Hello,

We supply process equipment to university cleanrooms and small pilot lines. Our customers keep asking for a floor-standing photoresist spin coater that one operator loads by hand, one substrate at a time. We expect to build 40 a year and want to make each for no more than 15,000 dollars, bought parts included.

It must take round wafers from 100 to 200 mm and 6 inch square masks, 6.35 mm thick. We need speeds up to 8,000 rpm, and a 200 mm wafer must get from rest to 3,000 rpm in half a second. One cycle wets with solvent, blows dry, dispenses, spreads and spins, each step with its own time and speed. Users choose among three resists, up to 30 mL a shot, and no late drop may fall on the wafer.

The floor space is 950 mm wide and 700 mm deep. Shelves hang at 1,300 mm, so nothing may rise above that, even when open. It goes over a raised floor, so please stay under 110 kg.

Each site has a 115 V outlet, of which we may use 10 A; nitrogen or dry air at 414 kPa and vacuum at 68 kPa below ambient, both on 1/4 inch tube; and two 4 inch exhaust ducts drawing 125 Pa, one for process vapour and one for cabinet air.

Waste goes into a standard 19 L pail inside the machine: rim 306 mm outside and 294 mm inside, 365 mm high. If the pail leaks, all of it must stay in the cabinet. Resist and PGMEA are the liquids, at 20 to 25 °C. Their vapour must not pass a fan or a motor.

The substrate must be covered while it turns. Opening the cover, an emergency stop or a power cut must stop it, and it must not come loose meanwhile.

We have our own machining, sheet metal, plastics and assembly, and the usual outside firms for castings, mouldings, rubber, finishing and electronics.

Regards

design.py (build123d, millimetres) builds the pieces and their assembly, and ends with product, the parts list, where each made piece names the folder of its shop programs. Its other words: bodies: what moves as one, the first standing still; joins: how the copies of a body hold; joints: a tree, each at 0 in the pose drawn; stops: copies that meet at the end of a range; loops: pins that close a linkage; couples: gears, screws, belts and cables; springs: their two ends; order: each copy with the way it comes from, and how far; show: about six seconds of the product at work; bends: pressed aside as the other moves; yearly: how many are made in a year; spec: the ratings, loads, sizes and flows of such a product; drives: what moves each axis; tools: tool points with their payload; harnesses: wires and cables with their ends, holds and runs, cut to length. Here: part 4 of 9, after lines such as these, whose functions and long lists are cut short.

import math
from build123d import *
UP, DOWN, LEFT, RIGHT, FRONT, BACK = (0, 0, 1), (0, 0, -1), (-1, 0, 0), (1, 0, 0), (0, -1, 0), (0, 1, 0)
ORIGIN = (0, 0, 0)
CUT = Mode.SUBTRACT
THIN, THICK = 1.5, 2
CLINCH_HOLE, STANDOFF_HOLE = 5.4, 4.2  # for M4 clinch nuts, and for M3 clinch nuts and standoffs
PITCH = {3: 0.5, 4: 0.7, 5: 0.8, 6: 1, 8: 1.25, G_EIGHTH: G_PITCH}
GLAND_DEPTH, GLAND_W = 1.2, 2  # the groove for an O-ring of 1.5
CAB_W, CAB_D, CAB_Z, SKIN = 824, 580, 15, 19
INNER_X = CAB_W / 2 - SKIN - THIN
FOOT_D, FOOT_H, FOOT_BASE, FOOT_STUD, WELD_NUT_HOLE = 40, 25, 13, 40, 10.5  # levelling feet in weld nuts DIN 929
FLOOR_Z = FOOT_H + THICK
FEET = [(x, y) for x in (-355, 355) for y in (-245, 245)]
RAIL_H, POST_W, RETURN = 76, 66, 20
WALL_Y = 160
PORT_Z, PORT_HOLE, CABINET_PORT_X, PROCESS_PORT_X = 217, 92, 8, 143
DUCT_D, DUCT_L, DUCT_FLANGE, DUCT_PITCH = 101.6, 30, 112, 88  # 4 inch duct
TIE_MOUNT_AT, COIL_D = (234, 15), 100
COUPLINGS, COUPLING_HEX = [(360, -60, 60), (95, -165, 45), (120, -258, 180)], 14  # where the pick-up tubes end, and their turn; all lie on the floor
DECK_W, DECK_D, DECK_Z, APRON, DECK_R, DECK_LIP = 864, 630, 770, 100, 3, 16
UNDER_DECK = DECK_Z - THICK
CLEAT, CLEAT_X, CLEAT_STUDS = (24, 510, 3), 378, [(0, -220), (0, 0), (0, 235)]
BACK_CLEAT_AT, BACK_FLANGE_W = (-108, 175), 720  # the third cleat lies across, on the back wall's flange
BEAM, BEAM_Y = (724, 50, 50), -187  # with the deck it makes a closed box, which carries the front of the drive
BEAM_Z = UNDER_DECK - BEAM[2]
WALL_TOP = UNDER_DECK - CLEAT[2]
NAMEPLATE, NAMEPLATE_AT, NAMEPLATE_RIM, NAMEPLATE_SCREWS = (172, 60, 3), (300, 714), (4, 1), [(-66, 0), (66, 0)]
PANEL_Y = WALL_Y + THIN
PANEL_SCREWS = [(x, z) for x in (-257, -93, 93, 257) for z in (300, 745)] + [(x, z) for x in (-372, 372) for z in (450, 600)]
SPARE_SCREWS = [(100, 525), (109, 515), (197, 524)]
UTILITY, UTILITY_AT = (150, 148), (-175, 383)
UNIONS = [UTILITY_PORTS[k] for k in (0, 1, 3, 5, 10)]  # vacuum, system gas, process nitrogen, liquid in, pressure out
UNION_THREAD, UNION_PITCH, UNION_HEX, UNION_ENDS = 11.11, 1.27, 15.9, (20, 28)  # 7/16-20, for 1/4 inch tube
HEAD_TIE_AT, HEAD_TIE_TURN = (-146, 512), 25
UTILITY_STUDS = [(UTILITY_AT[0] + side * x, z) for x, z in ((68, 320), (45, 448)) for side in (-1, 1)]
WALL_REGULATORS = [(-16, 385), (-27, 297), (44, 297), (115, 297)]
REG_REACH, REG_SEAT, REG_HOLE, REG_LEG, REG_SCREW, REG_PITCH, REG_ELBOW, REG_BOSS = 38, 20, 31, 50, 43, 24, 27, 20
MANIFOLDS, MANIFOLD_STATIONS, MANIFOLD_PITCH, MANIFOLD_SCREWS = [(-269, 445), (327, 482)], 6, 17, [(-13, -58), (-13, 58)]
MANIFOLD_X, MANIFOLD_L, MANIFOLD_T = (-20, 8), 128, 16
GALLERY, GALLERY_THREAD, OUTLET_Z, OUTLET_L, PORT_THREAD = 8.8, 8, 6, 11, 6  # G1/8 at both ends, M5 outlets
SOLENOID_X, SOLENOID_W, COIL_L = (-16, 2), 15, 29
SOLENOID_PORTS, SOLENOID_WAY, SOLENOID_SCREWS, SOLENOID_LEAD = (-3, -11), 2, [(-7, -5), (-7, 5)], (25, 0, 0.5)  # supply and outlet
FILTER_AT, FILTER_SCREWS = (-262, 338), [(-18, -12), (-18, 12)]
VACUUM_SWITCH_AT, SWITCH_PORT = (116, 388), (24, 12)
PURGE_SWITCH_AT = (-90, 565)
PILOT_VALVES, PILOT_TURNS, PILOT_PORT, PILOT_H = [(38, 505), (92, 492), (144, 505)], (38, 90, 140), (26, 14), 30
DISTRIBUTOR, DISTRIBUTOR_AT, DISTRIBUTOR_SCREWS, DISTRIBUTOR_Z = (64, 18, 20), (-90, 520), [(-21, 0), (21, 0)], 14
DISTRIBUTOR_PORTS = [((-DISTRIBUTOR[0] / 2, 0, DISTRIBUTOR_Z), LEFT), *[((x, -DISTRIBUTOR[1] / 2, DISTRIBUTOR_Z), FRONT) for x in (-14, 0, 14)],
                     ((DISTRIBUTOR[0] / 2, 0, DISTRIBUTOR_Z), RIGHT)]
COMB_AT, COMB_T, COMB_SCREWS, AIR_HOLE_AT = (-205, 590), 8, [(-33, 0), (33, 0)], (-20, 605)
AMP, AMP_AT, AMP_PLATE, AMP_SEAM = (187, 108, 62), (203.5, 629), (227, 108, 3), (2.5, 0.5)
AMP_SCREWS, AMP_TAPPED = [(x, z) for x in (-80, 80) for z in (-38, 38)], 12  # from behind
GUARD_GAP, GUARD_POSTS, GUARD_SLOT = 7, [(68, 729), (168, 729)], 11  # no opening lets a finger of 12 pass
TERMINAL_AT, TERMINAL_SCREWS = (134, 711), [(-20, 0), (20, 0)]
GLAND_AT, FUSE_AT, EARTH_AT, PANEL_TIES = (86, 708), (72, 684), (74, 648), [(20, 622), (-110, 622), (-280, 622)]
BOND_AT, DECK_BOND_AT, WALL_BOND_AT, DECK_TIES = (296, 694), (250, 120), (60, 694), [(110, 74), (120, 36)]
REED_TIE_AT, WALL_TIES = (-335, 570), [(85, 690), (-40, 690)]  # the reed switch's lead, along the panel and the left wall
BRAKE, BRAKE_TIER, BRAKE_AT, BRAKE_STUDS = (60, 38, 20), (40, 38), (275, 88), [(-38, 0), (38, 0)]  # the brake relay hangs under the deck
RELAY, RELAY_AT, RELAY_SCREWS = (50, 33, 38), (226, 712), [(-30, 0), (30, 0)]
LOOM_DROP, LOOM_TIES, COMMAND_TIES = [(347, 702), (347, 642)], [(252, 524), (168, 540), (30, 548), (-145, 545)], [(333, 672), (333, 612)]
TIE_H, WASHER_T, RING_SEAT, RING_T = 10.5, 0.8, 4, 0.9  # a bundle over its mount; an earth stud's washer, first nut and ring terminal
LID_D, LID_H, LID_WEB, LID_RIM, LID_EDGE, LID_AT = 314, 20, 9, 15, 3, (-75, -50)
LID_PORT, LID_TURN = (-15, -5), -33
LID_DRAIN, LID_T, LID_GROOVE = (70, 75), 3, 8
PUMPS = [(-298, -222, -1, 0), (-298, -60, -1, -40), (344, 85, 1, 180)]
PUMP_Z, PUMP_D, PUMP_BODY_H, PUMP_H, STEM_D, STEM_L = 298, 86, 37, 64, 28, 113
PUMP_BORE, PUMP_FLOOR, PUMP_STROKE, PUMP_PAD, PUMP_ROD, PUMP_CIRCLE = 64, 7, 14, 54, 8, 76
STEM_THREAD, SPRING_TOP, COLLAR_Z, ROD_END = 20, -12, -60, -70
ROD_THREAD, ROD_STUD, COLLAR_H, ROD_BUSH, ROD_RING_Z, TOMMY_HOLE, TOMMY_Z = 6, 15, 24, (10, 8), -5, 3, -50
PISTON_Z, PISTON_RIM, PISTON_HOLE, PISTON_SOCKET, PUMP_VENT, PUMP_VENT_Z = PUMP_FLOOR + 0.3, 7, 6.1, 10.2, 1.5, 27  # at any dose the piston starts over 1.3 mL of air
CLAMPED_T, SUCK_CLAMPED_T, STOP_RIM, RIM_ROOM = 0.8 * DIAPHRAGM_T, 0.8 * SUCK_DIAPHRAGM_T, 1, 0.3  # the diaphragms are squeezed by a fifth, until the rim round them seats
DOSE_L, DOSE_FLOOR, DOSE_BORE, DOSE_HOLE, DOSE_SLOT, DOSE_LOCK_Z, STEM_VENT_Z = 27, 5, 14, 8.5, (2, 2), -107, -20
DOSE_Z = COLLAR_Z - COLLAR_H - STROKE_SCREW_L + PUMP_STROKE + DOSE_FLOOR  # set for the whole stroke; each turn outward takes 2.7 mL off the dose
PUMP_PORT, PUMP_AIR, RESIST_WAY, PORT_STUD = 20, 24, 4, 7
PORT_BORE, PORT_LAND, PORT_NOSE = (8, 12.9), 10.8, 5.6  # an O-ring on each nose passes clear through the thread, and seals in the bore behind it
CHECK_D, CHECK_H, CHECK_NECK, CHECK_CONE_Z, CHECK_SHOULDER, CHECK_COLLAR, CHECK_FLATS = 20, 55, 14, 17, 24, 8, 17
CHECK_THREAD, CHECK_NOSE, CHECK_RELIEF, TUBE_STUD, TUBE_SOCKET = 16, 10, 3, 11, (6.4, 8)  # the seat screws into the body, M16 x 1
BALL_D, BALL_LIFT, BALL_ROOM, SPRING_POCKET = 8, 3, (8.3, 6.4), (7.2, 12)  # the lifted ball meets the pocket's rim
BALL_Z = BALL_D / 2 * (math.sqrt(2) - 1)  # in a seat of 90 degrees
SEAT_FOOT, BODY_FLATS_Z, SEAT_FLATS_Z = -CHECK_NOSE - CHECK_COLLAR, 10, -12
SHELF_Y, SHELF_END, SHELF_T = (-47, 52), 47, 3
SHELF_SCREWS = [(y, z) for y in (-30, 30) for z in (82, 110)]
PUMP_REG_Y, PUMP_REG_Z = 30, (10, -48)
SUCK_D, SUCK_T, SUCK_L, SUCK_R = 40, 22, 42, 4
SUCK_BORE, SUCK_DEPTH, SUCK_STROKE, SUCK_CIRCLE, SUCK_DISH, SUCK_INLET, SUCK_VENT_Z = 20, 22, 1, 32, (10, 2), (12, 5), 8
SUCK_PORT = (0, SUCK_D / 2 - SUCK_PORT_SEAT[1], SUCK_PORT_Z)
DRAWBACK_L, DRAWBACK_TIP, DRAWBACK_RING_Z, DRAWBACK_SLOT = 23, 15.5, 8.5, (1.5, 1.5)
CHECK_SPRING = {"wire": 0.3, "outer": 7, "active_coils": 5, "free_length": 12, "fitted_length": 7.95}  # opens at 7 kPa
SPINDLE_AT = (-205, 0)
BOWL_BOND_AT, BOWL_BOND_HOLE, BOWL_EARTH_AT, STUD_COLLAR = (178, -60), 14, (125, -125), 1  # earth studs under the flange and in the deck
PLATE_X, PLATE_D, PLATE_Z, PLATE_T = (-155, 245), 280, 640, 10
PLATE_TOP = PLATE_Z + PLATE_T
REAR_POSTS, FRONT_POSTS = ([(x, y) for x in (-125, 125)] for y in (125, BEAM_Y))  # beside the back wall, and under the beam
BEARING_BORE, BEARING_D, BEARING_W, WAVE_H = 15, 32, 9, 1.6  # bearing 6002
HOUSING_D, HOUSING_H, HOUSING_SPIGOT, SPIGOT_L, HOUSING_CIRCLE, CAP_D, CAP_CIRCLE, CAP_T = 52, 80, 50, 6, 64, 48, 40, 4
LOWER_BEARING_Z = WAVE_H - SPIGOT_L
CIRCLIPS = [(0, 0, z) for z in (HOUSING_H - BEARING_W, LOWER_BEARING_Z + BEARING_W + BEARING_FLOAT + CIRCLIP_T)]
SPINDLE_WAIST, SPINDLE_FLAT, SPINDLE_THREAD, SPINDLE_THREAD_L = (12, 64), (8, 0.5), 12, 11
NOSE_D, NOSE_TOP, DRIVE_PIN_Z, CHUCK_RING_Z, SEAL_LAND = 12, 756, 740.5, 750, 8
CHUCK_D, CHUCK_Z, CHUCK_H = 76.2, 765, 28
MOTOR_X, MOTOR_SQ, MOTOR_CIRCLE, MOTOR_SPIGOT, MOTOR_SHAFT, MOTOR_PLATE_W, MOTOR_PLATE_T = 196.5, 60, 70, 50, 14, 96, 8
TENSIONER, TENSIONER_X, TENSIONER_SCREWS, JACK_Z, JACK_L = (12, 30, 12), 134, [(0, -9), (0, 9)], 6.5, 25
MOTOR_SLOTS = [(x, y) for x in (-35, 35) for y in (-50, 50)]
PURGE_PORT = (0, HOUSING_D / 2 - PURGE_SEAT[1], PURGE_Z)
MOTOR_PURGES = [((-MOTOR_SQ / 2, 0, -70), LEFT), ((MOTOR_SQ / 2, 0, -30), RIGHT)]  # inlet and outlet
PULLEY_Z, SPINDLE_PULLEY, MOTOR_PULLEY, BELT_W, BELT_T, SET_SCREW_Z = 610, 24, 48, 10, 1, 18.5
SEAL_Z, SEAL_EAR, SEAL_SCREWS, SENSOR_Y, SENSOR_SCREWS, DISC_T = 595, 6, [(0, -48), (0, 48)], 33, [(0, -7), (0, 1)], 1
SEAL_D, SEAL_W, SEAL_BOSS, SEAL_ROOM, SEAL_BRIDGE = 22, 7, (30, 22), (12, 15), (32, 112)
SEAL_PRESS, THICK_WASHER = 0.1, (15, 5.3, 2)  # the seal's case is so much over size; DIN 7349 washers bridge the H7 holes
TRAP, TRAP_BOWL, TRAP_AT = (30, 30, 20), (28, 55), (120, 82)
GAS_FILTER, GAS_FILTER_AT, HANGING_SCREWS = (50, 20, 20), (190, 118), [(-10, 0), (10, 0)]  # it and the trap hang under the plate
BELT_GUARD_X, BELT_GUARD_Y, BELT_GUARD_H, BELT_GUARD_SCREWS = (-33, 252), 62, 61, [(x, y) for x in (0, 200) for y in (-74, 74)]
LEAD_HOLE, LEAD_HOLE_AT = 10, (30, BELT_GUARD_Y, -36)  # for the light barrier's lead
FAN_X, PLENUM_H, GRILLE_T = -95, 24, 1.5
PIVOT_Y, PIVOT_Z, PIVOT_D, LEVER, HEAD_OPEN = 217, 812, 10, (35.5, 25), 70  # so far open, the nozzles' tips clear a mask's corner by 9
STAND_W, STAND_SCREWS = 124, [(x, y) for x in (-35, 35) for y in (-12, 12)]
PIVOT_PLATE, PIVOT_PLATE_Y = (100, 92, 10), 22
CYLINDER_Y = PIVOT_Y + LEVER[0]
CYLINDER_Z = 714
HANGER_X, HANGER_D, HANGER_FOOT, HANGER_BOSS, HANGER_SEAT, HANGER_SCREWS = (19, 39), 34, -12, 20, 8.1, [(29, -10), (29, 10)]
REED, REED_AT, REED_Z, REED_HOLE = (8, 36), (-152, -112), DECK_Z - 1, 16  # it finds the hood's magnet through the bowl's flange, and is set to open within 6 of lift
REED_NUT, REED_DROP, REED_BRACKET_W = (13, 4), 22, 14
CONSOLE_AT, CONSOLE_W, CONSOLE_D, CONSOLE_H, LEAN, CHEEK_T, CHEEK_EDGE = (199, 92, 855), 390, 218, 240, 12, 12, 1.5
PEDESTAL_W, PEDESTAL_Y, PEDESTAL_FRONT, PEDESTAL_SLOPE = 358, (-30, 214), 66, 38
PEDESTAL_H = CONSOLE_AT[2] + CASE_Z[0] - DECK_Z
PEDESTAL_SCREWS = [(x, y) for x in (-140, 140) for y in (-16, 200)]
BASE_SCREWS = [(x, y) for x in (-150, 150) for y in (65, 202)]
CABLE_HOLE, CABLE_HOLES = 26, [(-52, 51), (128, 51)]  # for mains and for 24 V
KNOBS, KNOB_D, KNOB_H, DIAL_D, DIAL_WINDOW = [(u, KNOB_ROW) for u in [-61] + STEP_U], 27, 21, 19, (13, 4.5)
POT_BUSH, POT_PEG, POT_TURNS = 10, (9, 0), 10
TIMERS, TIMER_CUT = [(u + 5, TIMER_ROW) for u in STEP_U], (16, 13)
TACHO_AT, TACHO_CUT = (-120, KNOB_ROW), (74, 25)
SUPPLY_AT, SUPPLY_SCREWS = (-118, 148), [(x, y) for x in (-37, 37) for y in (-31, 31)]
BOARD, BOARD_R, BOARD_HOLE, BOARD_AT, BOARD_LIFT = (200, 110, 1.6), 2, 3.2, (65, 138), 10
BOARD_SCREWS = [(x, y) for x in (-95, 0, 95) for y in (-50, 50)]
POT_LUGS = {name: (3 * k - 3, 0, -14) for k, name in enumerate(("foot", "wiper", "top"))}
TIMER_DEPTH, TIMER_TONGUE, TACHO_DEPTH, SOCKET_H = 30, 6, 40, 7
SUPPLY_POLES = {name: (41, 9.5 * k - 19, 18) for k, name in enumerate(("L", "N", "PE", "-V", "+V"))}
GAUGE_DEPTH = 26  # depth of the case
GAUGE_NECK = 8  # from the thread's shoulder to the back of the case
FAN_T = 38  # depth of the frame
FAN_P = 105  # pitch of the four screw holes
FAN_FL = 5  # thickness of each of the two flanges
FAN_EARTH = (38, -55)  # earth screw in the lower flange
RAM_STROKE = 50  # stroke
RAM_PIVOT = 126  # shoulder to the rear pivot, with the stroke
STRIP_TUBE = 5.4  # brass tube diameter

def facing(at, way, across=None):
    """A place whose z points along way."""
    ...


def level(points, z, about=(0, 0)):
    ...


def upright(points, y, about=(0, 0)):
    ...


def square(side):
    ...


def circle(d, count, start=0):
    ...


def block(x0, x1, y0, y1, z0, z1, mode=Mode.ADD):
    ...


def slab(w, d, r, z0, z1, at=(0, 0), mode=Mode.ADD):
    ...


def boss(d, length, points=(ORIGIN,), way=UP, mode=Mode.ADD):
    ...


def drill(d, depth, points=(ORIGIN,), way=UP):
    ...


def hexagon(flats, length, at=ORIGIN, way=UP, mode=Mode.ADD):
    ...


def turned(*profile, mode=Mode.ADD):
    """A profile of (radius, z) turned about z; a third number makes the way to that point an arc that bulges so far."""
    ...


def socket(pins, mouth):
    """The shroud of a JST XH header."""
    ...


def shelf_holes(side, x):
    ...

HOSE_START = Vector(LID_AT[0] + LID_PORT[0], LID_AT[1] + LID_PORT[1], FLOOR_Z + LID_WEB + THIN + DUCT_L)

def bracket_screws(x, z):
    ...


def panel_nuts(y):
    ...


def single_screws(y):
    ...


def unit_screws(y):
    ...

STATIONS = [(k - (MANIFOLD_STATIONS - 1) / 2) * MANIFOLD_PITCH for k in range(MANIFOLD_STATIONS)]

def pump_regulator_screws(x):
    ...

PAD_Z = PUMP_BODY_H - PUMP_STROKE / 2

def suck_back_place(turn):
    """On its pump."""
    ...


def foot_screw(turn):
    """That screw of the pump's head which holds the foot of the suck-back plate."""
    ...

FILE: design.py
def make_potentiometer():
    """Winding and counter stand inside the knob, on the panel's face at z = 0."""
    with BuildPart() as p:
        turned((0, -9), (POT_BUSH / 2, -9), (POT_BUSH / 2, 0), (KNOB_D / 2, 0), (KNOB_D / 2, 2), (DIAL_D / 2, 2), (DIAL_D / 2, KNOB_H - 1), (0, KNOB_H - 1))
        boss(2.6, 1.8, level([POT_PEG], 0), DOWN)
        for x, _, z in POT_LUGS.values():
            block(x - 0.25, x + 0.25, -1.1, 1.1, z, -9)
    return p.part


def make_knob():
    r, bore = KNOB_D / 2, DIAL_D / 2 + 0.1
    with BuildPart() as p:
        turned((bore, 2.2), (r, 2.2), (r, 6), (r - 1, KNOB_H - 1), (r - 2, KNOB_H), (bore, KNOB_H))
        drill(2, KNOB_H, level(circle(KNOB_D - 0.5, 16, 11.25), 8))
    return p.part


def make_dial_face():
    """It stands still; the counter shows in its window."""
    with BuildPart() as p:
        boss(DIAL_D, 1, [(0, 0, KNOB_H - 1)])
        slab(*DIAL_WINDOW, 1, KNOB_H - 1, KNOB_H, mode=CUT)
    return p.part


def snap_case(cut, depth):
    """A case that snaps into a cut-out of the control panel."""
    x, y = cut[0] / 2 - 0.1, cut[1] / 2 - 0.1
    slab(cut[0] + 3, cut[1] + 3, 1, 0, 2.5)
    block(-x, x, -y, y, -depth, 0)
    barbs = Face(Wire.make_polygon([(-3, -y - 0.6, -THICK), (-3, y + 0.6, -THICK), (-3, y, -7), (-3, -y, -7)]))
    extrude(barbs, amount=6, dir=RIGHT)


def make_timer_switch():
    with BuildPart() as p:
        snap_case(TIMER_CUT, TIMER_DEPTH)
        block(-7.5, 7.5, -0.6, 0.6, -TIMER_DEPTH - TIMER_TONGUE, -TIMER_DEPTH)  # solder pads and diodes
        boss(12, 3, [(x - 1.5, 0, -1.5) for x in (-5, 0, 5)], RIGHT)  # thumbwheels, which turn but are drawn with the case
    return p.part


def make_tachometer():
    with BuildPart() as p:
        snap_case(TACHO_CUT, TACHO_DEPTH)
        socket(3, facing((0, 0, -TACHO_DEPTH - SOCKET_H), DOWN))
        slab(TACHO_CUT[0] - 8, TACHO_CUT[1] - 6, 1, 1.7, 2.5, mode=CUT)
    return p.part


def make_power_supply():
    with BuildPart() as p:
        block(-49.5, 49.5, -41, 41, 0, 30)
        block(32.5, 49.5, -40, 41, 6, 30, CUT)
        block(35, 47, -24, 24, 6, 18)
        boss(6, 2, SUPPLY_POLES.values())
        drill(3, 3, level(SUPPLY_SCREWS, 0))
    return p.part

def make_sequencer_board():
    with BuildPart() as p:
        slab(BOARD[0], BOARD[1], BOARD_R, 0, BOARD[2])
        drill(BOARD_HOLE, BOARD[2], level(BOARD_SCREWS, 0))
    return p.part


def make_grommet(hole, t, wall):
    r = hole / 2
    with BuildPart() as p:
        turned((r - wall, -2), (r, -2), (r + 1.5, 0), (r, 0), (r, t), (r + 2.5, t), (r + 2.5, t + 2), (r - wall, t + 2))
    return p.part


# ---------------------------------------------------------------- standard parts

def make_cap_screw(m, length):
    head, key = {3: (5.5, 2.5), 4: (7, 3), 5: (8.5, 4), 6: (10, 5)}[m]
    with BuildPart() as p:
        turned((0, -length), (m * 0.38, -length), (m / 2, m * 0.12 - length), (m / 2, 0), (head / 2, 0), (head / 2, m * 0.9), (head * 0.45, m), (0, m))
        hexagon(key, m * 0.55, (0, 0, m), DOWN, CUT)
    return p.part


def make_pan_screw(m, length):
    head, high = {3: (5.6, 2.4), 4: (8, 3.1), 5: (9.5, 3.7)}[m]
    with BuildPart() as p:
        turned((0, -length), (m * 0.38, -length), (m / 2, m * 0.12 - length), (m / 2, 0), (head / 2, 0), (head / 2, high), (0, high))
        fillet(p.edges().filter_by(GeomType.CIRCLE).group_by(Axis.Z)[-1], high * 0.55)
        block(-m / 2, m / 2, -m / 9, m / 9, high * 0.4, high, CUT)
        block(-m / 9, m / 9, -m / 2, m / 2, high * 0.4, high, CUT)
    return p.part


def make_set_screw():
    with BuildPart() as p:
        turned((0, -6), (1.5, -6), (2, -5.5), (2, 0), (0, 0))
        hexagon(2, 2, way=DOWN, mode=CUT)
    return p.part


def make_nut(d, flats, high):
    r, edge = flats / 2, min(flats * 0.06, high / 4)
    with BuildPart() as p:
        hexagon(flats, high)
        turned((d / 2, 0), (r - 0.1, 0), (r * 1.16, edge), (r * 1.16, high - edge), (r - 0.1, high), (d / 2, high), mode=Mode.INTERSECT)
    return p.part


def make_locking_nut(d, flats, high, top):
    """Its crown holds the nylon ring."""
    with BuildPart() as p:
        add(make_nut(d, flats, high))
        turned((d / 2, high), (0.47 * flats, high), (0.4 * flats, top), (d / 2, top))
    return p.part


def make_o_ring(bore, cord):
    with BuildPart() as p:
        Torus((bore + cord) / 2, cord / 2)
    return p.part


def make_clinch_nut(m):
    shank, body, high = {3: (STANDOFF_HOLE, 6.3, 1.5), 4: (CLINCH_HOLE, 7.9, 2)}[m]
    with BuildPart() as p:
        turned((m / 2, -0.9), (shank / 2, -0.9), (shank / 2, 0), (body / 2, 0), (body / 2, high), (m / 2, high))
    return p.part


def make_clinch_stud(m, length):
    with BuildPart() as p:
        boss(m, length)
        chamfer(p.edges().group_by(Axis.Z)[-1], 0.1 * m)
    return p.part


def make_weld_stud(m, length):
    r, neck, tip = m / 2, m / 2 - 0.33 * PITCH[m], 0.6 * PITCH[m]
    with BuildPart() as p:
        turned((0, 0), (r + 0.75, 0), (r + 0.75, 0.75), (r + 0.5, 1), (neck, 1), (neck, 2), (r, 2), (r, length - tip), (r - tip, length), (0, length))
    return p.part


# ---------------------------------------------------------------- places, joins and order of assembly

AT, JOINS, ORDER, BODIES, JOINTS, DRIVES, STOPS, SPRINGS, BENDS = {}, [], [], {"cabinet": []}, [], [], [], [], []


def axis_of(place, way=UP):
    return [round(c, 6) for c in (place * Pos(way)).position - place.position]


def point_of(place, at=ORIGIN):
    return [round(c, 3) for c in (place * Pos(at)).position]


def heads(points, way, frame=Location()):
    return [frame * facing(q, way) for q in points]


def copy(piece, place):
    AT.setdefault(piece, []).append(place)
    return f"{piece}-{len(AT[piece])}"


def fit(steps, piece, places, travel=25, way=None, **joins):
    """Copies of a piece, each of which comes from way, or else along its own z; joins: how=copy or copies."""
    many = isinstance(places, list)
    names, ways = [], {}
    for place in places if many else [places]:
        names.append(copy(piece, place))
        ways.setdefault(tuple(way or axis_of(place)), []).append(names[-1])
        JOINS.extend([names[-1], other, how] for how, others in joins.items() for other in (others if isinstance(others, list) else [others]))
    steps.extend({"put": put, "from": list(w), "travel": travel} for w, put in ways.items())
    return names if many else names[0]


def lead(steps, piece, places, *path):
    """Copies that come in by several moves, given from their place outward."""
    steps.append({"put": [copy(piece, place) for place in places], "path": [list(move) for move in path]})


def unit(steps, pieces, place, travel=40, way=None):
    """The parts of one bought unit, which go in together."""
    names = [copy(piece, place) for piece in pieces]
    steps.append({"put": names, "from": list(way or axis_of(place)), "travel": travel})
    return names


def group(steps, name, own, *path):
    steps.extend([{"group": name, "steps": own}, {"put": ["@" + name], "path": [list(move) for move in path]}])


def joint(name, kind, on, copies, at, axis, **more):
    BODIES[name] = copies
    JOINTS.append({"name": name, "type": kind, "on": on, "moves": name, "at": list(at), "axis": list(axis), **more})


def earth_nuts(steps, face, rings=1, path=None):
    """On bare metal: a toothed washer and a nut, then the ring terminals under a second nut."""
    for piece, z in (("Toothed washer", 0), ("Nut M4", WASHER_T), ("Nut M4", RING_SEAT + rings * RING_T)):
        lead(steps, piece, [face * Pos(0, 0, z)], *path or [[80 * c for c in axis_of(face)]])


def earth_stud(steps, face, sheet, rings=1):
    name = fit(steps, "Earth stud", face * Pos(0, 0, -THICK), 25, axis_of(face, DOWN), press=sheet)
    earth_nuts(steps, face, rings)
    return name


# Cabinet: spot and stitch welded, then coated. Up to the sill's top the seams of floor, sill and walls are welded tight: a tub that holds a spill of 22 L
floor = fit(ORDER, "Floor pan", Pos(0, 0, FLOOR_Z))
fit(ORDER, "Weld nut", heads(level(FEET, FOOT_H), DOWN), weld=floor)
walls, wall_bond = [], facing((INNER_X, *WALL_BOND_AT), LEFT)
for side, piece in ((-1, "Left wall"), (1, "Right wall")):
    own = []
    walls.append(fit(own, piece, Pos(side * INNER_X, 0, 0)))
    fit(own, "Clinch nut", heads(shelf_holes(side, side * (INNER_X + THIN)), (side, 0, 0)), press=walls[-1])
    if side > 0:
        wall_stud = fit(own, "Earth stud", wall_bond * Pos(0, 0, -THIN), 25, RIGHT, press=walls[-1])
    group(ORDER, piece.lower(), own, (side * 60, 0, 0))
own = []
back_wall = fit(own, "Back wall", Pos(0, WALL_Y, 0), weld=[floor, *walls])
fit(own, "Clinch nut", heads(upright(PANEL_SCREWS, WALL_Y), FRONT), press=back_wall)
group(ORDER, "back wall", own, (0, 200, 0))
sill = fit(ORDER, "Front rail", Pos(0, -CAB_D / 2, CAB_Z), 40, FRONT, weld=[floor, *walls])
posts = [fit(ORDER, "Front post", Pos(side * (INNER_X - POST_W / 2), -CAB_D / 2, CAB_Z + RAIL_H), 40, FRONT, weld=[sill, wall]) for side, wall in zip((-1, 1), walls)]
fit(ORDER, "Front rail", Pos(0, -CAB_D / 2, UNDER_DECK) * Rot(0, 180, 0), 40, FRONT, weld=[*posts, *walls])
for side, wall in zip((-1, 1), walls):
    fit(ORDER, "Side skin", facing((side * CAB_W / 2, 0, (CAB_Z + UNDER_DECK) / 2), (side, 0, 0), UP), 40, weld=wall)
for at in heads(level(FEET, FOOT_BASE), UP):
    unit(ORDER, ["Foot", "Foot stud"], at, 60, DOWN)
fit(ORDER, "Sealing nut", heads(level(FEET, FLOOR_Z), UP), 40)
earth_nuts(ORDER, wall_bond)
fit(ORDER, "Tie mount", Pos(*TIE_MOUNT_AT, FLOOR_Z) * Rot(0, 0, 50), glue=floor)
wall_ties = fit(ORDER, "Tie mount", [facing((-INNER_X, *at), RIGHT, UP) for at in WALL_TIES], 150, (0.8, 0, 0.6), glue=walls[0])

# Rear panel
own = []
panel = fit(own, "Rear panel", Pos(0, PANEL_Y, 0))
behind = PANEL_Y + THICK
fit(own, "Clinch nut", heads(panel_nuts(behind), BACK), press=panel)
fit(own, "Clinch nut M3", heads(upright(TERMINAL_SCREWS, behind, TERMINAL_AT) + upright(SPARE_SCREWS, behind), BACK), press=panel)
fit(own, "Pan screw M3x8", heads(upright(SPARE_SCREWS, PANEL_Y), FRONT))
plate_steps = []
plate = fit(plate_steps, "Utility plate", Pos(UTILITY_AT[0], behind, UTILITY_AT[1]))
fit(plate_steps, "Weld stud M3", heads(upright(UTILITY_STUDS, behind), FRONT), weld=plate)
group(own, "utility plate", plate_steps, (0, 30, 0))
fit(own, "Nut M3", heads(upright(UTILITY_STUDS, PANEL_Y), FRONT))
unions = heads(upright(UNIONS, behind + THICK), BACK)
fit(own, "Bulkhead union", unions, 50)
fit(own, "Union lock nut", heads(upright(UNIONS, behind), FRONT), 40)
fit(own, "Tube nut", [u * Pos(0, 0, UNION_ENDS[0]) for u in unions])
fit(own, "Reducing nut", [u * facing((0, 0, -UNION_ENDS[1]), DOWN) for u in unions])
left_bank, right_bank = heads(upright(MANIFOLDS, PANEL_Y), FRONT)


def valve_bank(name, place, outlets, supply):
    """Gives the valves, and the fittings of their outlets and of the supply."""
    sub = []
    fit(sub, "Valve manifold", place)
    valves = fit(sub, "Solenoid valve", [place * Pos(0, y, MANIFOLD_T) for y in STATIONS])
    fit(sub, "Cap screw M3x20", heads([q for y in STATIONS for q in level(SOLENOID_SCREWS, MANIFOLD_T + SOLENOID_W, (0, y))], UP, place))
    ports = [fit(sub, piece, place * facing((MANIFOLD_X[0], y, OUTLET_Z), LEFT, UP)) for piece, y in zip(outlets, STATIONS)]
    ports.append(fit(sub, supply, place * facing((0, MANIFOLD_L / 2, MANIFOLD_T / 2), BACK, LEFT)))
    fit(sub, "Gallery plug", place * facing((0, -MANIFOLD_L / 2, MANIFOLD_T / 2), FRONT))
    group(own, name, sub, (0, -60, 0))
    fit(own, "Cap screw M4x20", heads(level(MANIFOLD_SCREWS, MANIFOLD_T), UP, place))
    return valves, ports


left_valves, left_ports = valve_bank("left bank", left_bank, ["Push-in elbow"] * MANIFOLD_STATIONS, "Supply fitting")
right_valves, right_ports = valve_bank("right bank", right_bank, ["Push-in fitting"] * (MANIFOLD_STATIONS - 1) + ["Push-in elbow"], "Supply elbow")
relay_at, = heads(upright([RELAY_AT], PANEL_Y), FRONT)
relay = fit(own, "Power relay", relay_at, 45)
fit(own, "Pan screw M4x8", heads(level(RELAY_SCREWS, THICK), UP, relay_at), 50)
fit(own, "Tube comb", heads(upright([COMB_AT], PANEL_Y), FRONT))
fit(own, "Pan screw M4x16", heads(upright(COMB_SCREWS, PANEL_Y - COMB_T, COMB_AT), FRONT))
fit(own, "Grommet", heads(upright([AIR_HOLE_AT], PANEL_Y), BACK))
amp = facing((AMP_AT[0], PANEL_Y, AMP_AT[1]), FRONT)
fit(own, "Amplifier plate", amp)
fit(own, "Servo amplifier", amp * Pos(0, 0, AMP_PLATE[2]))
fit(own, "Pan screw M4x16", heads(level(AMP_SCREWS, -THICK), DOWN, amp))
unit(own, ["Terminal strip", "Terminal tubes", "Terminal screws"], *heads(upright([TERMINAL_AT], PANEL_Y), FRONT))
fit(own, "Pan screw M3x12", heads(upright(TERMINAL_SCREWS, PANEL_Y - STRIP_TUBE - 2, TERMINAL_AT), FRONT))
for piece, nut, at in (("Cord gland", "Gland nut", GLAND_AT), ("Fuse holder", "Fuse holder nut", FUSE_AT)):
    fit(own, piece, heads(upright([at], behind), BACK), 45)
    fit(own, nut, heads(upright([at], PANEL_Y), FRONT), 80)
main_stud, panel_stud = (earth_stud(own, face, panel, 2) for face in heads(upright([EARTH_AT, BOND_AT], PANEL_Y), FRONT))
fan_ties, drop_ties, loom_ties, command_ties = (fit(own, "Tie mount", [facing(q, FRONT, slot) for q in upright(places, PANEL_Y)], glue=panel)
                                                for places, slot in ((PANEL_TIES, UP), (LOOM_DROP, LEFT), (LOOM_TIES, UP), (COMMAND_TIES, LEFT)))
reed_tie = fit(own, "Tie mount", facing(*upright([REED_TIE_AT], PANEL_Y), FRONT, UP), glue=panel)
head_tie = fit(own, "Tie mount", facing(*upright([HEAD_TIE_AT], behind), BACK, LEFT) * Rot(0, 0, -HEAD_TIE_TURN), glue=panel)
fit(own, "Guard standoff", heads(upright(GUARD_POSTS, PANEL_Y), FRONT))
group(ORDER, "rear panel", own, (0, 250, 0))
fit(ORDER, "Washer M4", heads(upright(PANEL_SCREWS, behind), BACK))
fit(ORDER, "Cap screw M4x8", heads(upright(PANEL_SCREWS, behind + WASHER_T), BACK))
fit(ORDER, "Solvent filter", heads(upright([FILTER_AT], PANEL_Y), FRONT), 500)
own = []
distributor_at, = heads(upright([DISTRIBUTOR_AT], PANEL_Y), FRONT)
fit(own, "Gas distributor", distributor_at)
distributor_ports = fit(own, "Push-in fitting", [distributor_at * facing(*mouth) for mouth in DISTRIBUTOR_PORTS])
group(ORDER, "distributor", own, (0, -500, 0))
for piece, at in (("Vacuum switch", VACUUM_SWITCH_AT), ("Purge switch", PURGE_SWITCH_AT)):
    unit(ORDER, [piece, piece + " contact"], *heads(upright([at], PANEL_Y), FRONT), 500)
pilot_valves = []
for piece, place, turn in zip(("Solvent valve", "Pilot valve", "Vacuum valve"), heads(upright(PILOT_VALVES, PANEL_Y), FRONT), PILOT_TURNS):
    own, at = [], place * Rot(0, 0, turn)
    pilot_valves.append([fit(own, piece, at), *fit(own, "Pilot valve nut", [at * facing((side * PILOT_PORT[0], 0, PILOT_PORT[1]), (side, 0, 0)) for side in (-1, 1)])])
    group(ORDER, f"pilot valve {len(pilot_valves)}", own, (0, -500, 0))
fit(ORDER, "Pan screw M4x8", heads(unit_screws(behind), BACK))
fit(ORDER, "Toothed washer", heads(single_screws(behind), BACK))
fit(ORDER, "Pan screw M4x10", heads(single_screws(behind + WASHER_T), BACK))
tee_at = facing(point_of(unions[2], (0, 0, UNION_ENDS[0] - 11)), BACK, LEFT)
stub = fit(ORDER, "Tee stub", tee_at, 40, crimp="Bulkhead union-3")  # the nuts of union and tee swage their ferrules onto it
fit(ORDER, "Supply tee", tee_at, 40, crimp=stub)


def gauge(steps, regulator, travel):
    place = facing(point_of(regulator, (0, -REG_BOSS, 0)), FRONT)
    pointer = unit(steps, ["Gauge stem", "Gauge case", "Gauge dial", "Gauge pointer"], place, travel)[-1]
    joint(f"gauge {len(AT['Gauge case'])}", "hinge", "cabinet", [pointer], point_of(place, (0, 0, GAUGE_NECK + GAUGE_DEPTH)), BACK, range=[0, 270], holds_by="load")


for x, z in WALL_REGULATORS:
    bracket = Pos(x, PANEL_Y - REG_REACH, z + REG_SEAT)
    fit(ORDER, "Regulator bracket", bracket, 500, FRONT)
    fit(ORDER, "Pan screw M4x8", heads(upright(bracket_screws(x, z), PANEL_Y - THICK), FRONT), 500)
    lead(ORDER, "Regulator", [bracket * Pos(0, 0, -REG_SEAT)], (0, 0, -52), (0, -500, 0))
    lead(ORDER, "Regulator nut", [bracket * Pos(0, 0, THICK)], (0, 0, 46.5), (0, -500, 0))
for place in AT["Regulator"]:
    gauge(ORDER, place, 450)


def duct_stub(steps, place):
    own = []
    flange = fit(own, "Duct flange", place)
    collar = fit(own, "Duct collar", place * Pos(0, 0, THIN), weld=flange)  # TIG seam
    group(steps, flange.lower(), own, [40 * c for c in axis_of(place)])
    return collar


# Exhaust ports, bucket lid and hose
for x in (CABINET_PORT_X, PROCESS_PORT_X):
    duct_stub(ORDER, facing((x, PANEL_Y, PORT_Z), BACK))
wall_port = facing((PROCESS_PORT_X, WALL_Y, PORT_Z), FRONT)
collars = [duct_stub(ORDER, wall_port)]
for x, y in ((CABINET_PORT_X, WALL_Y), (PROCESS_PORT_X, WALL_Y - THIN)):
    fit(ORDER, "Pan screw M4x10", heads(upright(square(DUCT_PITCH), y, (x, PORT_Z)), FRONT))
    fit(ORDER, "Nut M4", heads(upright(square(DUCT_PITCH), PANEL_Y + THIN, (x, PORT_Z)), BACK))
own = []
lid_port = Pos(HOSE_START.X, HOSE_START.Y, FLOOR_Z + LID_WEB) * Rot(0, 0, LID_TURN)
fit(own, "Bucket lid", Pos(*LID_AT, FLOOR_Z), rests=floor)
collars.append(duct_stub(own, lid_port))
fit(own, "Pan screw M4x10", heads(level(square(DUCT_PITCH), THIN), UP, lid_port))
fit(own, "Nut M4", heads(level(square(DUCT_PITCH), -LID_T), DOWN, lid_port))
hose = fit(own, "Exhaust hose", Pos(HOSE_START), 40, press=collars)  # it is only pushed on by hand, and the clamps hold it
for cuff in (wall_port * Rot(0, 0, 20), lid_port * Rot(0, 0, 90)):
    clamp = copy("Hose clamp", cuff * Pos(0, 0, 14))
    JOINS.append([clamp, hose, "clamp"])
    own.append({"put": [clamp], "in_place": "opened"})
group(ORDER, "lid and hose", own, (0, -35, 0), (0, 0, 80), (0, -450, 0))


def check_valve(steps, name, housing, seat, place, rings):
    """Resist flows along the place's z; rings: the heights of its O-rings."""
    own, back = [], axis_of(place, DOWN)
    body = fit(own, housing, place)
    seated = SPRING_POCKET[1] - CHECK_SPRING["fitted_length"]
    spring = fit(own, "Check valve spring", place * Pos(0, 0, seated), 30, back)
    ball = fit(own, "Check ball", place * Pos(0, 0, BALL_Z), 30, back)
    for lift, stop in ((0, fit(own, seat, place, 20, back)), (BALL_LIFT, body)):
        STOPS.append({"joint": name, "at": lift, "between": [ball, stop]})
    fit(own, "Port O-ring", [place * facing((0, 0, z), UP if z > 0 else DOWN) for z in rings], 10)
    group(steps, name, own, (0, 0, 70))
    joint(name, "slide", "cabinet", [ball], point_of(place), axis_of(place), range=[0, BALL_LIFT], holds_by="load")
    SPRINGS.append({"copy": spring, "from": [name, point_of(place, (0, 0, seated))], "to": ["cabinet", point_of(place, (0, 0, SPRING_POCKET[1]))]})


# Resist pumps; a drawback screw can be set at any time, and then pushes its piston ahead of it
pump_ports, suck_back_ports = [], []
for n, (x, y, side, turn) in enumerate(PUMPS, 1):
    at, clear = Pos(x, y, PUMP_Z), (-side * 40, -150 if side > 0 else 0, 0)
    own = []
    shelf = fit(own, "Left pump shelf" if side < 0 else "Right pump shelf", at)
    fit(own, "Clinch nut", heads(pump_regulator_screws(side * (SHELF_T - SHELF_END)), (side, 0, 0), at), press=shelf)
    for z, up in zip(PUMP_REG_Z, (1, -1)):
        ports = at * Pos(-side * (SHELF_END + REG_REACH), PUMP_REG_Y, z) * Rot(0, 90 - 90 * up, 0)
        seat = ports * Pos(0, 0, REG_SEAT)
        sub = []
        fit(sub, "Regulator bracket", seat * Pos(0, 0, THICK) * Rot(0, 0, -90 * side * up) * Rot(0, 180, 0))
        fit(sub, "Regulator", ports, 52, axis_of(seat, DOWN))
        fit(sub, "Regulator nut", seat * Pos(0, 0, THICK), 48)
        gauge(sub, ports, 40)
        group(own, f"regulator {len(AT['Regulator'])}", sub, (-side * 60, 0, 0))
    fit(own, "Pan screw M4x8", heads(pump_regulator_screws(-side * (SHELF_END + THICK)), (-side, 0, 0), at), 80)
    group(ORDER, f"shelf {n}", own, clear, (0, 0, 620))
    lead(ORDER, "Pan screw M4x8", heads([(side * (INNER_X - SHELF_T), y + dy, PUMP_Z + dz) for dy, dz in SHELF_SCREWS], (-side, 0, 0)), (-side * 45, 0, 0), (0, 0, 420))

    own = []
    body = fit(own, "Pump body", at)
    sub = []
    stem = fit(sub, "Pump stem", at)
    for piece, z in (("Rod O-ring", ROD_RING_Z), ("Stem O-ring", GLAND_W / 2)):
        sub.append({"put": [copy(piece, at * Pos(0, 0, z))], "in_place": "opened"})
    fit(sub, "Rod bush", at * Pos(0, 0, PUMP_FLOOR - ROD_BUSH[1]), press=stem)
    group(own, f"pump stem {n}", sub, (0, 0, -20))
    sub = []
    piston = fit(sub, "Pump piston", at)
    seal = fit(sub, "Piston O-ring", at * Pos(0, 0, PISTON_Z + PISTON_RIM / 2))
    fit(sub, "Pump diaphragm", at)  # it is drawn at rest; its middle is clamped to the piston and travels with it
    clamp = fit(sub, "Diaphragm clamp", at * Pos(0, 0, PAD_Z))
    moving = [piston, fit(sub, "Pump rod", at, 20, DOWN), seal]
    group(own, f"pump piston {n}", sub, (0, 0, 120))
    spring = fit(own, "Pump spring", at * Pos(0, 0, COLLAR_Z), 120, DOWN)
    moving += [clamp, fit(own, "Spring collar", at * Pos(0, 0, COLLAR_Z), 70, DOWN)]
    dose = fit(own, "Dose screw", at * Pos(0, 0, DOSE_Z), 60, DOWN)
    stroke_screw = fit(own, "Stroke screw", at * facing((0, 0, COLLAR_Z - COLLAR_H), DOWN), 60)
    dose_lock = fit(own, "Dose lock screw", at * facing((0, STEM_THREAD / 2, DOSE_LOCK_Z), BACK))
    fit(own, "Pump head", at)
    fit(own, "Cap screw M4x35", heads([q for q in level(circle(PUMP_CIRCLE, 6), PUMP_H) if q != foot_screw(turn)], UP, at), 50)
    pump_ports.append(fit(own, "Pump throttle", at * facing((0, PUMP_AIR, 0), DOWN)))
    inlet = at * facing((0, -PUMP_PORT, PUMP_H + CHECK_SHOULDER), DOWN)
    ring_z = PORT_LAND + GLAND_W / 2
    check_valve(own, f"inlet valve {n}", "Check valve body", "Inlet valve seat", inlet, [CHECK_SHOULDER + ring_z])
    check_valve(own, f"outlet valve {n}", "Outlet valve body", "Outlet valve seat", at * Pos(0, PUMP_PORT, PUMP_H + CHECK_H - CHECK_SHOULDER),
                [CHECK_SHOULDER + ring_z, CHECK_SHOULDER - CHECK_H - ring_z])
    joint(f"pump {n}", "slide", "cabinet", [*moving, stroke_screw], point_of(at), UP, range=[0, PUMP_STROKE])
    joint(f"dose {n}", "screw", "cabinet", [dose], point_of(at), DOWN, pitch=1, range=[0, 360 * PUMP_STROKE], holds_by=[dose_lock, dose])
    SPRINGS.append({"copy": spring, "from": [f"pump {n}", point_of(at, (0, 0, COLLAR_Z))], "to": ["cabinet", point_of(at, (0, 0, SPRING_TOP))]})
    DRIVES.append({"joint": f"pump {n}", "by": [body, piston], "rated": 1020, "peak": 1170, "speed": 5, "brake": False})  # 414 kPa, less spring and friction; the throttle slows it to 0.4 mm/s, 1 mL/s
    STOPS += [{"joint": f"pump {n}", "at": 0, "between": [piston, stem]}, {"joint": f"pump {n}", "at": PUMP_STROKE, "between": [stroke_screw, dose]}]

    valve = at * suck_back_place(turn)
    air = valve * Pos(0, 0, SUCK_CLAMPED_T)
    back = axis_of(air, DOWN)
    sub, inner = [], []
    cylinder = fit(sub, "Suck-back cylinder", air)
    piston = fit(inner, "Suck-back piston", air)
    seal = fit(inner, "Suck-back O-ring", air * Pos(0, 0, SUCK_DEPTH - 4))
    group(sub, f"suck-back piston {n}", inner, [40 * c for c in back])
    spring = fit(sub, "Suck-back spring", air * Pos(0, 0, 2), 40, back)
    seat = fit(sub, "Spring seat", air, 20, back)
    diaphragm = fit(sub, "Suck-back diaphragm", valve, 20, back)
    fit(sub, "Suck-back body", valve, 20, back)
    fit(sub, "Suck-back plate", valve, 20, back)
    fit(sub, "Cap screw M3x30", heads(level(circle(SUCK_CIRCLE, 4, 45), -SUCK_T - THICK), DOWN, valve), 40)
    inner = []
    drawback = [fit(inner, "Drawback screw", air * Pos(0, 0, SUCK_DEPTH)), fit(inner, "Drawback O-ring", air * Pos(0, 0, SUCK_DEPTH + DRAWBACK_RING_Z), 15, back)]
    group(sub, f"drawback screw {n}", inner, [-25 * c for c in back])
    suck_back_ports.append(fit(sub, "Suck-back throttle", air * facing(SUCK_PORT, BACK, UP if side < 0 else RIGHT)))
    fit(sub, "Liquid fitting", valve * facing((0, SUCK_D / 2, -SUCK_T / 2), BACK))
    group(own, f"suck-back valve {n}", sub, (0, 0, 30))
    fit(own, "Cap screw M4x35", at * Pos(foot_screw(turn)) * Pos(0, 0, THICK), 40)
    fit(own, "Pick-up nut", inlet * facing((0, 0, SEAT_FOOT - TUBE_STUD), DOWN), 45)
    joint(f"suck-back {n}", "slide", "cabinet", [piston, seal], point_of(air), back, range=[0, SUCK_STROKE])
    SPRINGS.append({"copy": spring, "from": ["cabinet", point_of(air, (0, 0, 2))], "to": [f"suck-back {n}", point_of(air, (0, 0, SUCK_DEPTH - 8))]})
    DRIVES.append({"joint": f"suck-back {n}", "by": [cylinder, piston], "rated": 75, "peak": 85, "speed": 1, "brake": False})  # 414 kPa, less spring and friction; it works at 200 kPa, and the throttle sets its speed
    joint(f"drawback {n}", "screw", "cabinet", drawback, point_of(air), back, pitch=1, range=[0, 360 * SUCK_STROKE], after={f"suck-back {n}": SUCK_STROKE}, holds_by=[drawback[1], cylinder])
    STOPS += [{"joint": f"suck-back {n}", "at": 0, "between": [piston, drawback[0]]}, {"joint": f"suck-back {n}", "at": SUCK_STROKE, "between": [piston, seat]}]
    BENDS.append([diaphragm, piston])
    group(ORDER, f"pump {n}", own, (0, 0, STEM_L + 2), *[clear] * (side > 0), (0, 0, 480))
    lead(ORDER, "Cap screw M4x8", heads(level(circle(PUMP_CIRCLE, 2, 90), -SHELF_T), DOWN, at), (0, 0, -140), clear, (0, -400, 0))
for n, (x, y, turn) in enumerate(COUPLINGS, 1):
    lead(ORDER, "Bottle coupling", [Pos(x, y, FLOOR_Z + COUPLING_HEX / 2) * Rot(0, 0, turn) * facing(ORIGIN, RIGHT)], (-x / 8, 0, 260), (0, 0, 500))
    JOINS.append([f"Bottle coupling-{n}", floor, "rests"])

# Spindle drive: its screws and set screws go in with removable thread locker, the drive pin with sealant
AXIS = Pos(*SPINDLE_AT, 0)
MOTOR = AXIS * Pos(MOTOR_X, 0, 0)
drive, own, shaft = [], [], []
drive_plate = fit(drive, "Drive plate", AXIS * Pos(0, 0, PLATE_Z))
housing = fit(own, "Spindle housing", AXIS * Pos(0, 0, PLATE_TOP))
own.append({"put": [copy("Circlip", AXIS * Pos(0, 0, PLATE_TOP) * Pos(at)) for at in CIRCLIPS], "in_place": "opened"})
spindle = fit(shaft, "Spindle", AXIS * Pos(0, 0, PLATE_TOP))
upper = unit(shaft, ["Bearing inner ring", "Bearing outer ring"], AXIS * Pos(0, 0, PLATE_TOP + HOUSING_H - BEARING_W), 160, DOWN)
turning = [spindle, fit(shaft, "Bearing spacer", AXIS * Pos(0, 0, PLATE_TOP + LOWER_BEARING_Z + BEARING_W), 150, DOWN)]
group(own, "shaft", shaft, (0, 0, 160))
lower = unit(own, ["Bearing inner ring", "Bearing outer ring"], AXIS * Pos(0, 0, PLATE_TOP + LOWER_BEARING_Z), 90, DOWN)
fit(own, "Wave washer", AXIS * Pos(0, 0, PLATE_TOP - SPIGOT_L), 90, DOWN)
JOINS += [[upper[0], spindle, "press"], [lower[0], spindle, "press"]]
for place in (AXIS * Pos(0, 0, PLATE_TOP + HOUSING_H), AXIS * facing((0, 0, PLATE_TOP - SPIGOT_L), DOWN)):
    fit(own, "Bearing cap", place, 70)
    fit(own, "Pan screw M3x10", heads(level(circle(CAP_CIRCLE, 3), CAP_T), UP, place), 70)
bleed = fit(own, "Bleed elbow", AXIS * Pos(0, 0, PLATE_TOP) * facing(PURGE_PORT, BACK, DOWN))
turning += [upper[0], lower[0], fit(own, "Drive pin", AXIS * facing((-10, 0, DRIVE_PIN_Z), RIGHT), press=spindle)]
group(drive, "spindle", own, (0, 0, 90))
fit(drive, "Cap screw M5x16", heads(level(circle(HOUSING_CIRCLE, 4, 45), PLATE_TOP + 8), UP, AXIS))
turning.append(fit(drive, "Spindle pulley", AXIS * Pos(0, 0, PULLEY_Z), 80, DOWN))
turning.append(fit(drive, "Set screw M4x6", AXIS * facing((0, SPINDLE_FLAT[1] - BEARING_BORE / 2 - 6, PULLEY_Z + SET_SCREW_Z), FRONT)))
own = []
fit(own, "Motor plate", MOTOR * Pos(0, 0, PLATE_Z - MOTOR_PLATE_T))
motor = unit(own, ["Motor case", "Motor shaft"], MOTOR * Pos(0, 0, PLATE_Z) * Rot(0, 180, 0), 50, UP)
for piece, z in (("Spring washer M5", 7.5), ("Cap screw M5x16", 9.1)):
    fit(own, piece, heads(level(circle(MOTOR_CIRCLE, 4, 45), PLATE_Z + z), UP, MOTOR), 110)
rotor = [motor[1], fit(own, "Motor pulley", MOTOR * Pos(0, 0, PULLEY_Z), 40, DOWN), fit(own, "Set screw M4x6", MOTOR * facing((0, 15, PULLEY_Z + SET_SCREW_Z), BACK))]
group(drive, "motor", own, (0, 0, -130))
for piece, z in (("Washer M5", 0), ("Cap screw M5x16", 1)):
    fit(drive, piece, heads(level(MOTOR_SLOTS, PLATE_Z - MOTOR_PLATE_T - z), DOWN, MOTOR))
tensioner = AXIS * Pos(TENSIONER_X, 0, PLATE_Z - TENSIONER[2])
fit(drive, "Tension block", tensioner, 25, DOWN)
fit(drive, "Cap screw M5x20", heads(level(TENSIONER_SCREWS, 0), DOWN, tensioner))
fit(drive, "Cap screw M5x25", tensioner * facing((MOTOR_X - MOTOR_PLATE_W / 2 - TENSIONER_X - JACK_L, 0, JACK_Z), LEFT), 35)  # pushes the motor plate, with thread locker
purge_in, purge_out = (fit(drive, piece, AT["Motor case"][0] * facing(*mouth)) for piece, mouth in zip(("Purge orifice", "Push-in fitting"), MOTOR_PURGES))
drive.append({"put": [copy("Belt", AXIS * Pos(0, 0, PULLEY_Z + 2))], "in_place": "wound"})  # it is endless, and is laid over both pulleys with the motor slid in
turning.append(fit(drive, "Encoder disc", AXIS * Pos(0, 0, PULLEY_Z - DISC_T), 40, DOWN))
turning.append(fit(drive, "Spindle nut", AXIS * facing((0, 0, PULLEY_Z - DISC_T), DOWN), 40))
fit(drive, "Seal post", heads(level(SEAL_SCREWS, SEAL_Z), UP, AXIS), 60, DOWN)
own = []
seal_housing = fit(own, "Seal housing", AXIS * Pos(0, 0, SEAL_Z))
fit(own, "Vacuum seal", AXIS * Pos(0, 0, SEAL_Z - SEAL_W), press=seal_housing)
vacuum_port = fit(own, "Push-in fitting", AXIS * facing((0, 0, SEAL_Z - SEAL_BOSS[1]), DOWN))
group(drive, "vacuum seal", own, (0, 0, -30))
for piece, z, way, travel in (("Thick washer M5", SEAL_Z - SEAL_EAR, DOWN, 25), ("Cap screw M5x75", SEAL_Z - SEAL_EAR - THICK_WASHER[2], DOWN, 85),
                              ("Thick washer M5", PLATE_TOP, UP, 25), ("Nut M5", PLATE_TOP + THICK_WASHER[2], UP, 25)):
    fit(drive, piece, heads(level(SEAL_SCREWS, z), way, AXIS), travel)
fit(drive, "Light barrier", AXIS * Pos(0, SENSOR_Y, SEAL_Z), 50, LEFT)
fit(drive, "Pan screw M3x12", heads(level(SENSOR_SCREWS, SEAL_Z - SEAL_EAR, (0, SENSOR_Y)), DOWN, AXIS))
fit(drive, "Fan plenum", AXIS * Pos(FAN_X, 0, PLATE_Z - PLENUM_H), 90, DOWN)
fan_at = AXIS * Pos(FAN_X, 0, PLATE_Z - PLENUM_H - FAN_T) * Rot(0, 0, 180)
fan = unit(drive, ["Fan frame", "Fan rotor", "Fan leads"], fan_at, 70, DOWN)

for x, y in square(FAN_P):
    fit(drive, "Fan spacer", fan_at * Pos(x, y, FAN_FL), 25, axis_of(fan_at, BACK if y > 0 else FRONT))
fit(drive, "Fan grille", fan_at, 25, DOWN)
fit(drive, "Cap screw M4x70", heads(level(square(FAN_P), -GRILLE_T), DOWN, fan_at), 80)
fit(drive, "Toothed washer", fan_at * facing((*FAN_EARTH, 0), DOWN))
fan_screw = fit(drive, "Pan screw M4x8", fan_at * facing((*FAN_EARTH, -WASHER_T - RING_T), DOWN))
own = []
fit(own, "Belt guard", AXIS * Pos(0, 0, PLATE_Z))
fit(own, "Small grommet", AXIS * Pos(0, 0, PLATE_Z) * facing(LEAD_HOLE_AT, FRONT), 15)
group(drive, "belt guard", own, (0, 0, -100))
fit(drive, "Pan screw M4x10", heads(level(BELT_GUARD_SCREWS, PLATE_Z - THIN), DOWN, AXIS), 90)


def hang(piece, size, at, *fittings):
    """Screws a filter under the drive plate; gives its left and its right fitting."""
    sub, place = [], AXIS * Pos(*at, PLATE_Z)
    fit(sub, piece, place)
    ports = [fit(sub, fitting, place * facing((side * size[0] / 2, 0, -size[2] / 2), (side, 0, 0), DOWN)) for side, fitting in zip((-1, 1), fittings)]
    group(drive, piece.lower(), sub, (0, 0, -100))
    fit(drive, "Pan screw M4x16", heads(level(HANGING_SCREWS, PLATE_T), UP, place))
    return ports


trap_in, trap_out = hang("Liquid trap", TRAP, TRAP_AT, "Push-in fitting", "Push-in fitting")
gas_out, gas_in = hang("Gas filter", GAS_FILTER, GAS_FILTER_AT, "Push-in fitting", "Nitrogen throttle")
joint("spindle", "hinge", "cabinet", turning, (*SPINDLE_AT, CHUCK_Z), UP)
joint("motor", "hinge", "cabinet", rotor, point_of(MOTOR, (0, 0, PULLEY_Z)), UP)
joint("fan", "hinge", "cabinet", [fan[1]], point_of(fan_at), UP)
# The spindle has no holding brake. Shorted by the brake relay, the motor stops the rated mask in 0.6 s from 3000 rpm, and in 3 s from full speed
DRIVES.append({"joint": "spindle", "by": motor, "rated": 0.62, "peak": 1.85, "speed": 48000, "brake": False})  # 8000 rpm, the limit set in the amplifier; 1.27 and 3.8 N m, belt 1 : 2; above 6000 rpm the torque falls, at 0.4 kW
DRIVES.append({"joint": "fan", "by": fan[:2], "rated": 0.012, "peak": 0.015, "speed": 18600, "brake": False})

# Deck, with the drive under it and the pedestal and head pivot on it
CONSOLE = Pos(CONSOLE_AT)
PEDESTAL = Pos(*CONSOLE_AT[:2], DECK_Z)
PIVOT = AXIS * Pos(0, PIVOT_Y, PIVOT_Z)
CYLINDER = AXIS * Pos(0, CYLINDER_Y, CYLINDER_Z)
EYE = CYLINDER * Pos(0, 0, -RAM_PIVOT)
CLEVIS = PIVOT * Pos(0, *LEVER)
top = []
deck = fit(top, "Deck", Pos(0, 0, DECK_Z))
fit(top, "Clinch stud", heads(level(REAR_POSTS, DECK_Z, SPINDLE_AT), DOWN), 25, UP, press=deck)
for place in (Pos(-CLEAT_X, 0, WALL_TOP), Pos(CLEAT_X, 0, WALL_TOP), Pos(*BACK_CLEAT_AT, WALL_TOP) * Rot(0, 0, 90)):
    own = []
    cleat = fit(own, "Deck cleat", place, weld=deck)  # spot welded
    fit(own, "Clinch stud", heads(level(CLEAT_STUDS, CLEAT[2]), DOWN, place), 25, UP, press=cleat)
    group(top, cleat.lower(), own, (0, 0, -130))
own = []
beam = fit(own, "Deck beam", Pos(0, BEAM_Y, BEAM_Z) * Rot(180, 0, 0), weld=deck)  # stitch welded all round
fit(own, "Clinch stud", heads(level(FRONT_POSTS, BEAM_Z + THICK, SPINDLE_AT), DOWN), 70, UP, press=beam)
group(top, "deck beam", own, (0, 0, -130))
reed_at, brake_at = AXIS * Pos(*REED_AT, UNDER_DECK), facing((*BRAKE_AT, UNDER_DECK), DOWN)
fit(top, "Reed bracket", reed_at, 130, DOWN, weld=deck)  # spot welded
fit(top, "Relay stud", heads(level(BRAKE_STUDS, -THICK), UP, brake_at), 25, UP, press=deck)
badge = facing((NAMEPLATE_AT[0], -DECK_D / 2, NAMEPLATE_AT[1]), FRONT)
fit(top, "Clinch nut", heads(level(NAMEPLATE_SCREWS, -THICK), DOWN, badge), press=deck)
fit(top, "Nameplate", badge)
fit(top, "Pan screw M4x8", heads(level(NAMEPLATE_SCREWS, NAMEPLATE[2] - NAMEPLATE_RIM[1]), UP, badge))
fit(top, "Grommet", heads(level(CABLE_HOLES, -THICK), UP, PEDESTAL))
deck_stud = earth_stud(top, facing((*DECK_BOND_AT, UNDER_DECK), DOWN), deck)
bowl_earth = earth_stud(top, AXIS * facing((*BOWL_EARTH_AT, UNDER_DECK), DOWN), deck)
deck_tie, motor_tie = fit(top, "Tie mount", [facing(q, DOWN, BACK) for q in level(DECK_TIES, UNDER_DECK)], glue=deck)
brake, _ = unit(top, ["Brake relay", "Brake link"], brake_at)
for piece, z in (("Washer M4", THICK), ("Nut M4", THICK + WASHER_T)):
    fit(top, piece, heads(level(BRAKE_STUDS, z), UP, brake_at), 50)
own = []
reed = fit(own, "Reed switch", AXIS * Pos(*REED_AT, REED_Z))
fit(own, "Reed switch nut", reed_at * Pos(0, 0, THICK - REED_DROP))
group(top, "reed switch", own, (0, 0, 45))
fit(top, "Reed switch nut", reed_at * facing((0, 0, -REED_DROP), DOWN))
own = []
pedestal = fit(own, "Pedestal", PEDESTAL)
fit(own, "Clinch nut", heads(level(PEDESTAL_SCREWS, THIN), UP, PEDESTAL) + heads(level(BASE_SCREWS, PEDESTAL_H - THIN), DOWN, PEDESTAL), press=pedestal)
for side in (-1, 1):
    fit(own, "Pedestal end", PEDESTAL * Pos(side * (PEDESTAL_W - THIN) / 2, 0, 0), 20, (side, 0, 0), weld=pedestal)  # TIG seam, ground flush
group(top, "pedestal", own, (0, 0, 30))
fit(top, "Pan screw M4x8", heads(level(PEDESTAL_SCREWS, -THICK), DOWN, PEDESTAL))
fit(top, "Pivot stand", PIVOT)
fit(top, "Pivot plate", PIVOT * Pos(0, 0, UNDER_DECK - PIVOT_Z), 120, DOWN)
fit(top, "Cap screw M5x20", heads(level(STAND_SCREWS, UNDER_DECK - PIVOT_PLATE[2] - PIVOT_Z), DOWN, PIVOT))
fit(top, "Cylinder hanger", EYE, 120, DOWN)
fit(top, "Cap screw M5x20", heads(level(HANGER_SCREWS, DECK_Z - CYLINDER_Z), UP, CYLINDER))
ram = [copy("Head cylinder", CYLINDER), copy("Head cylinder rod", CYLINDER * Pos(0, 0, RAM_STROKE))]
own = [{"put": ram}]
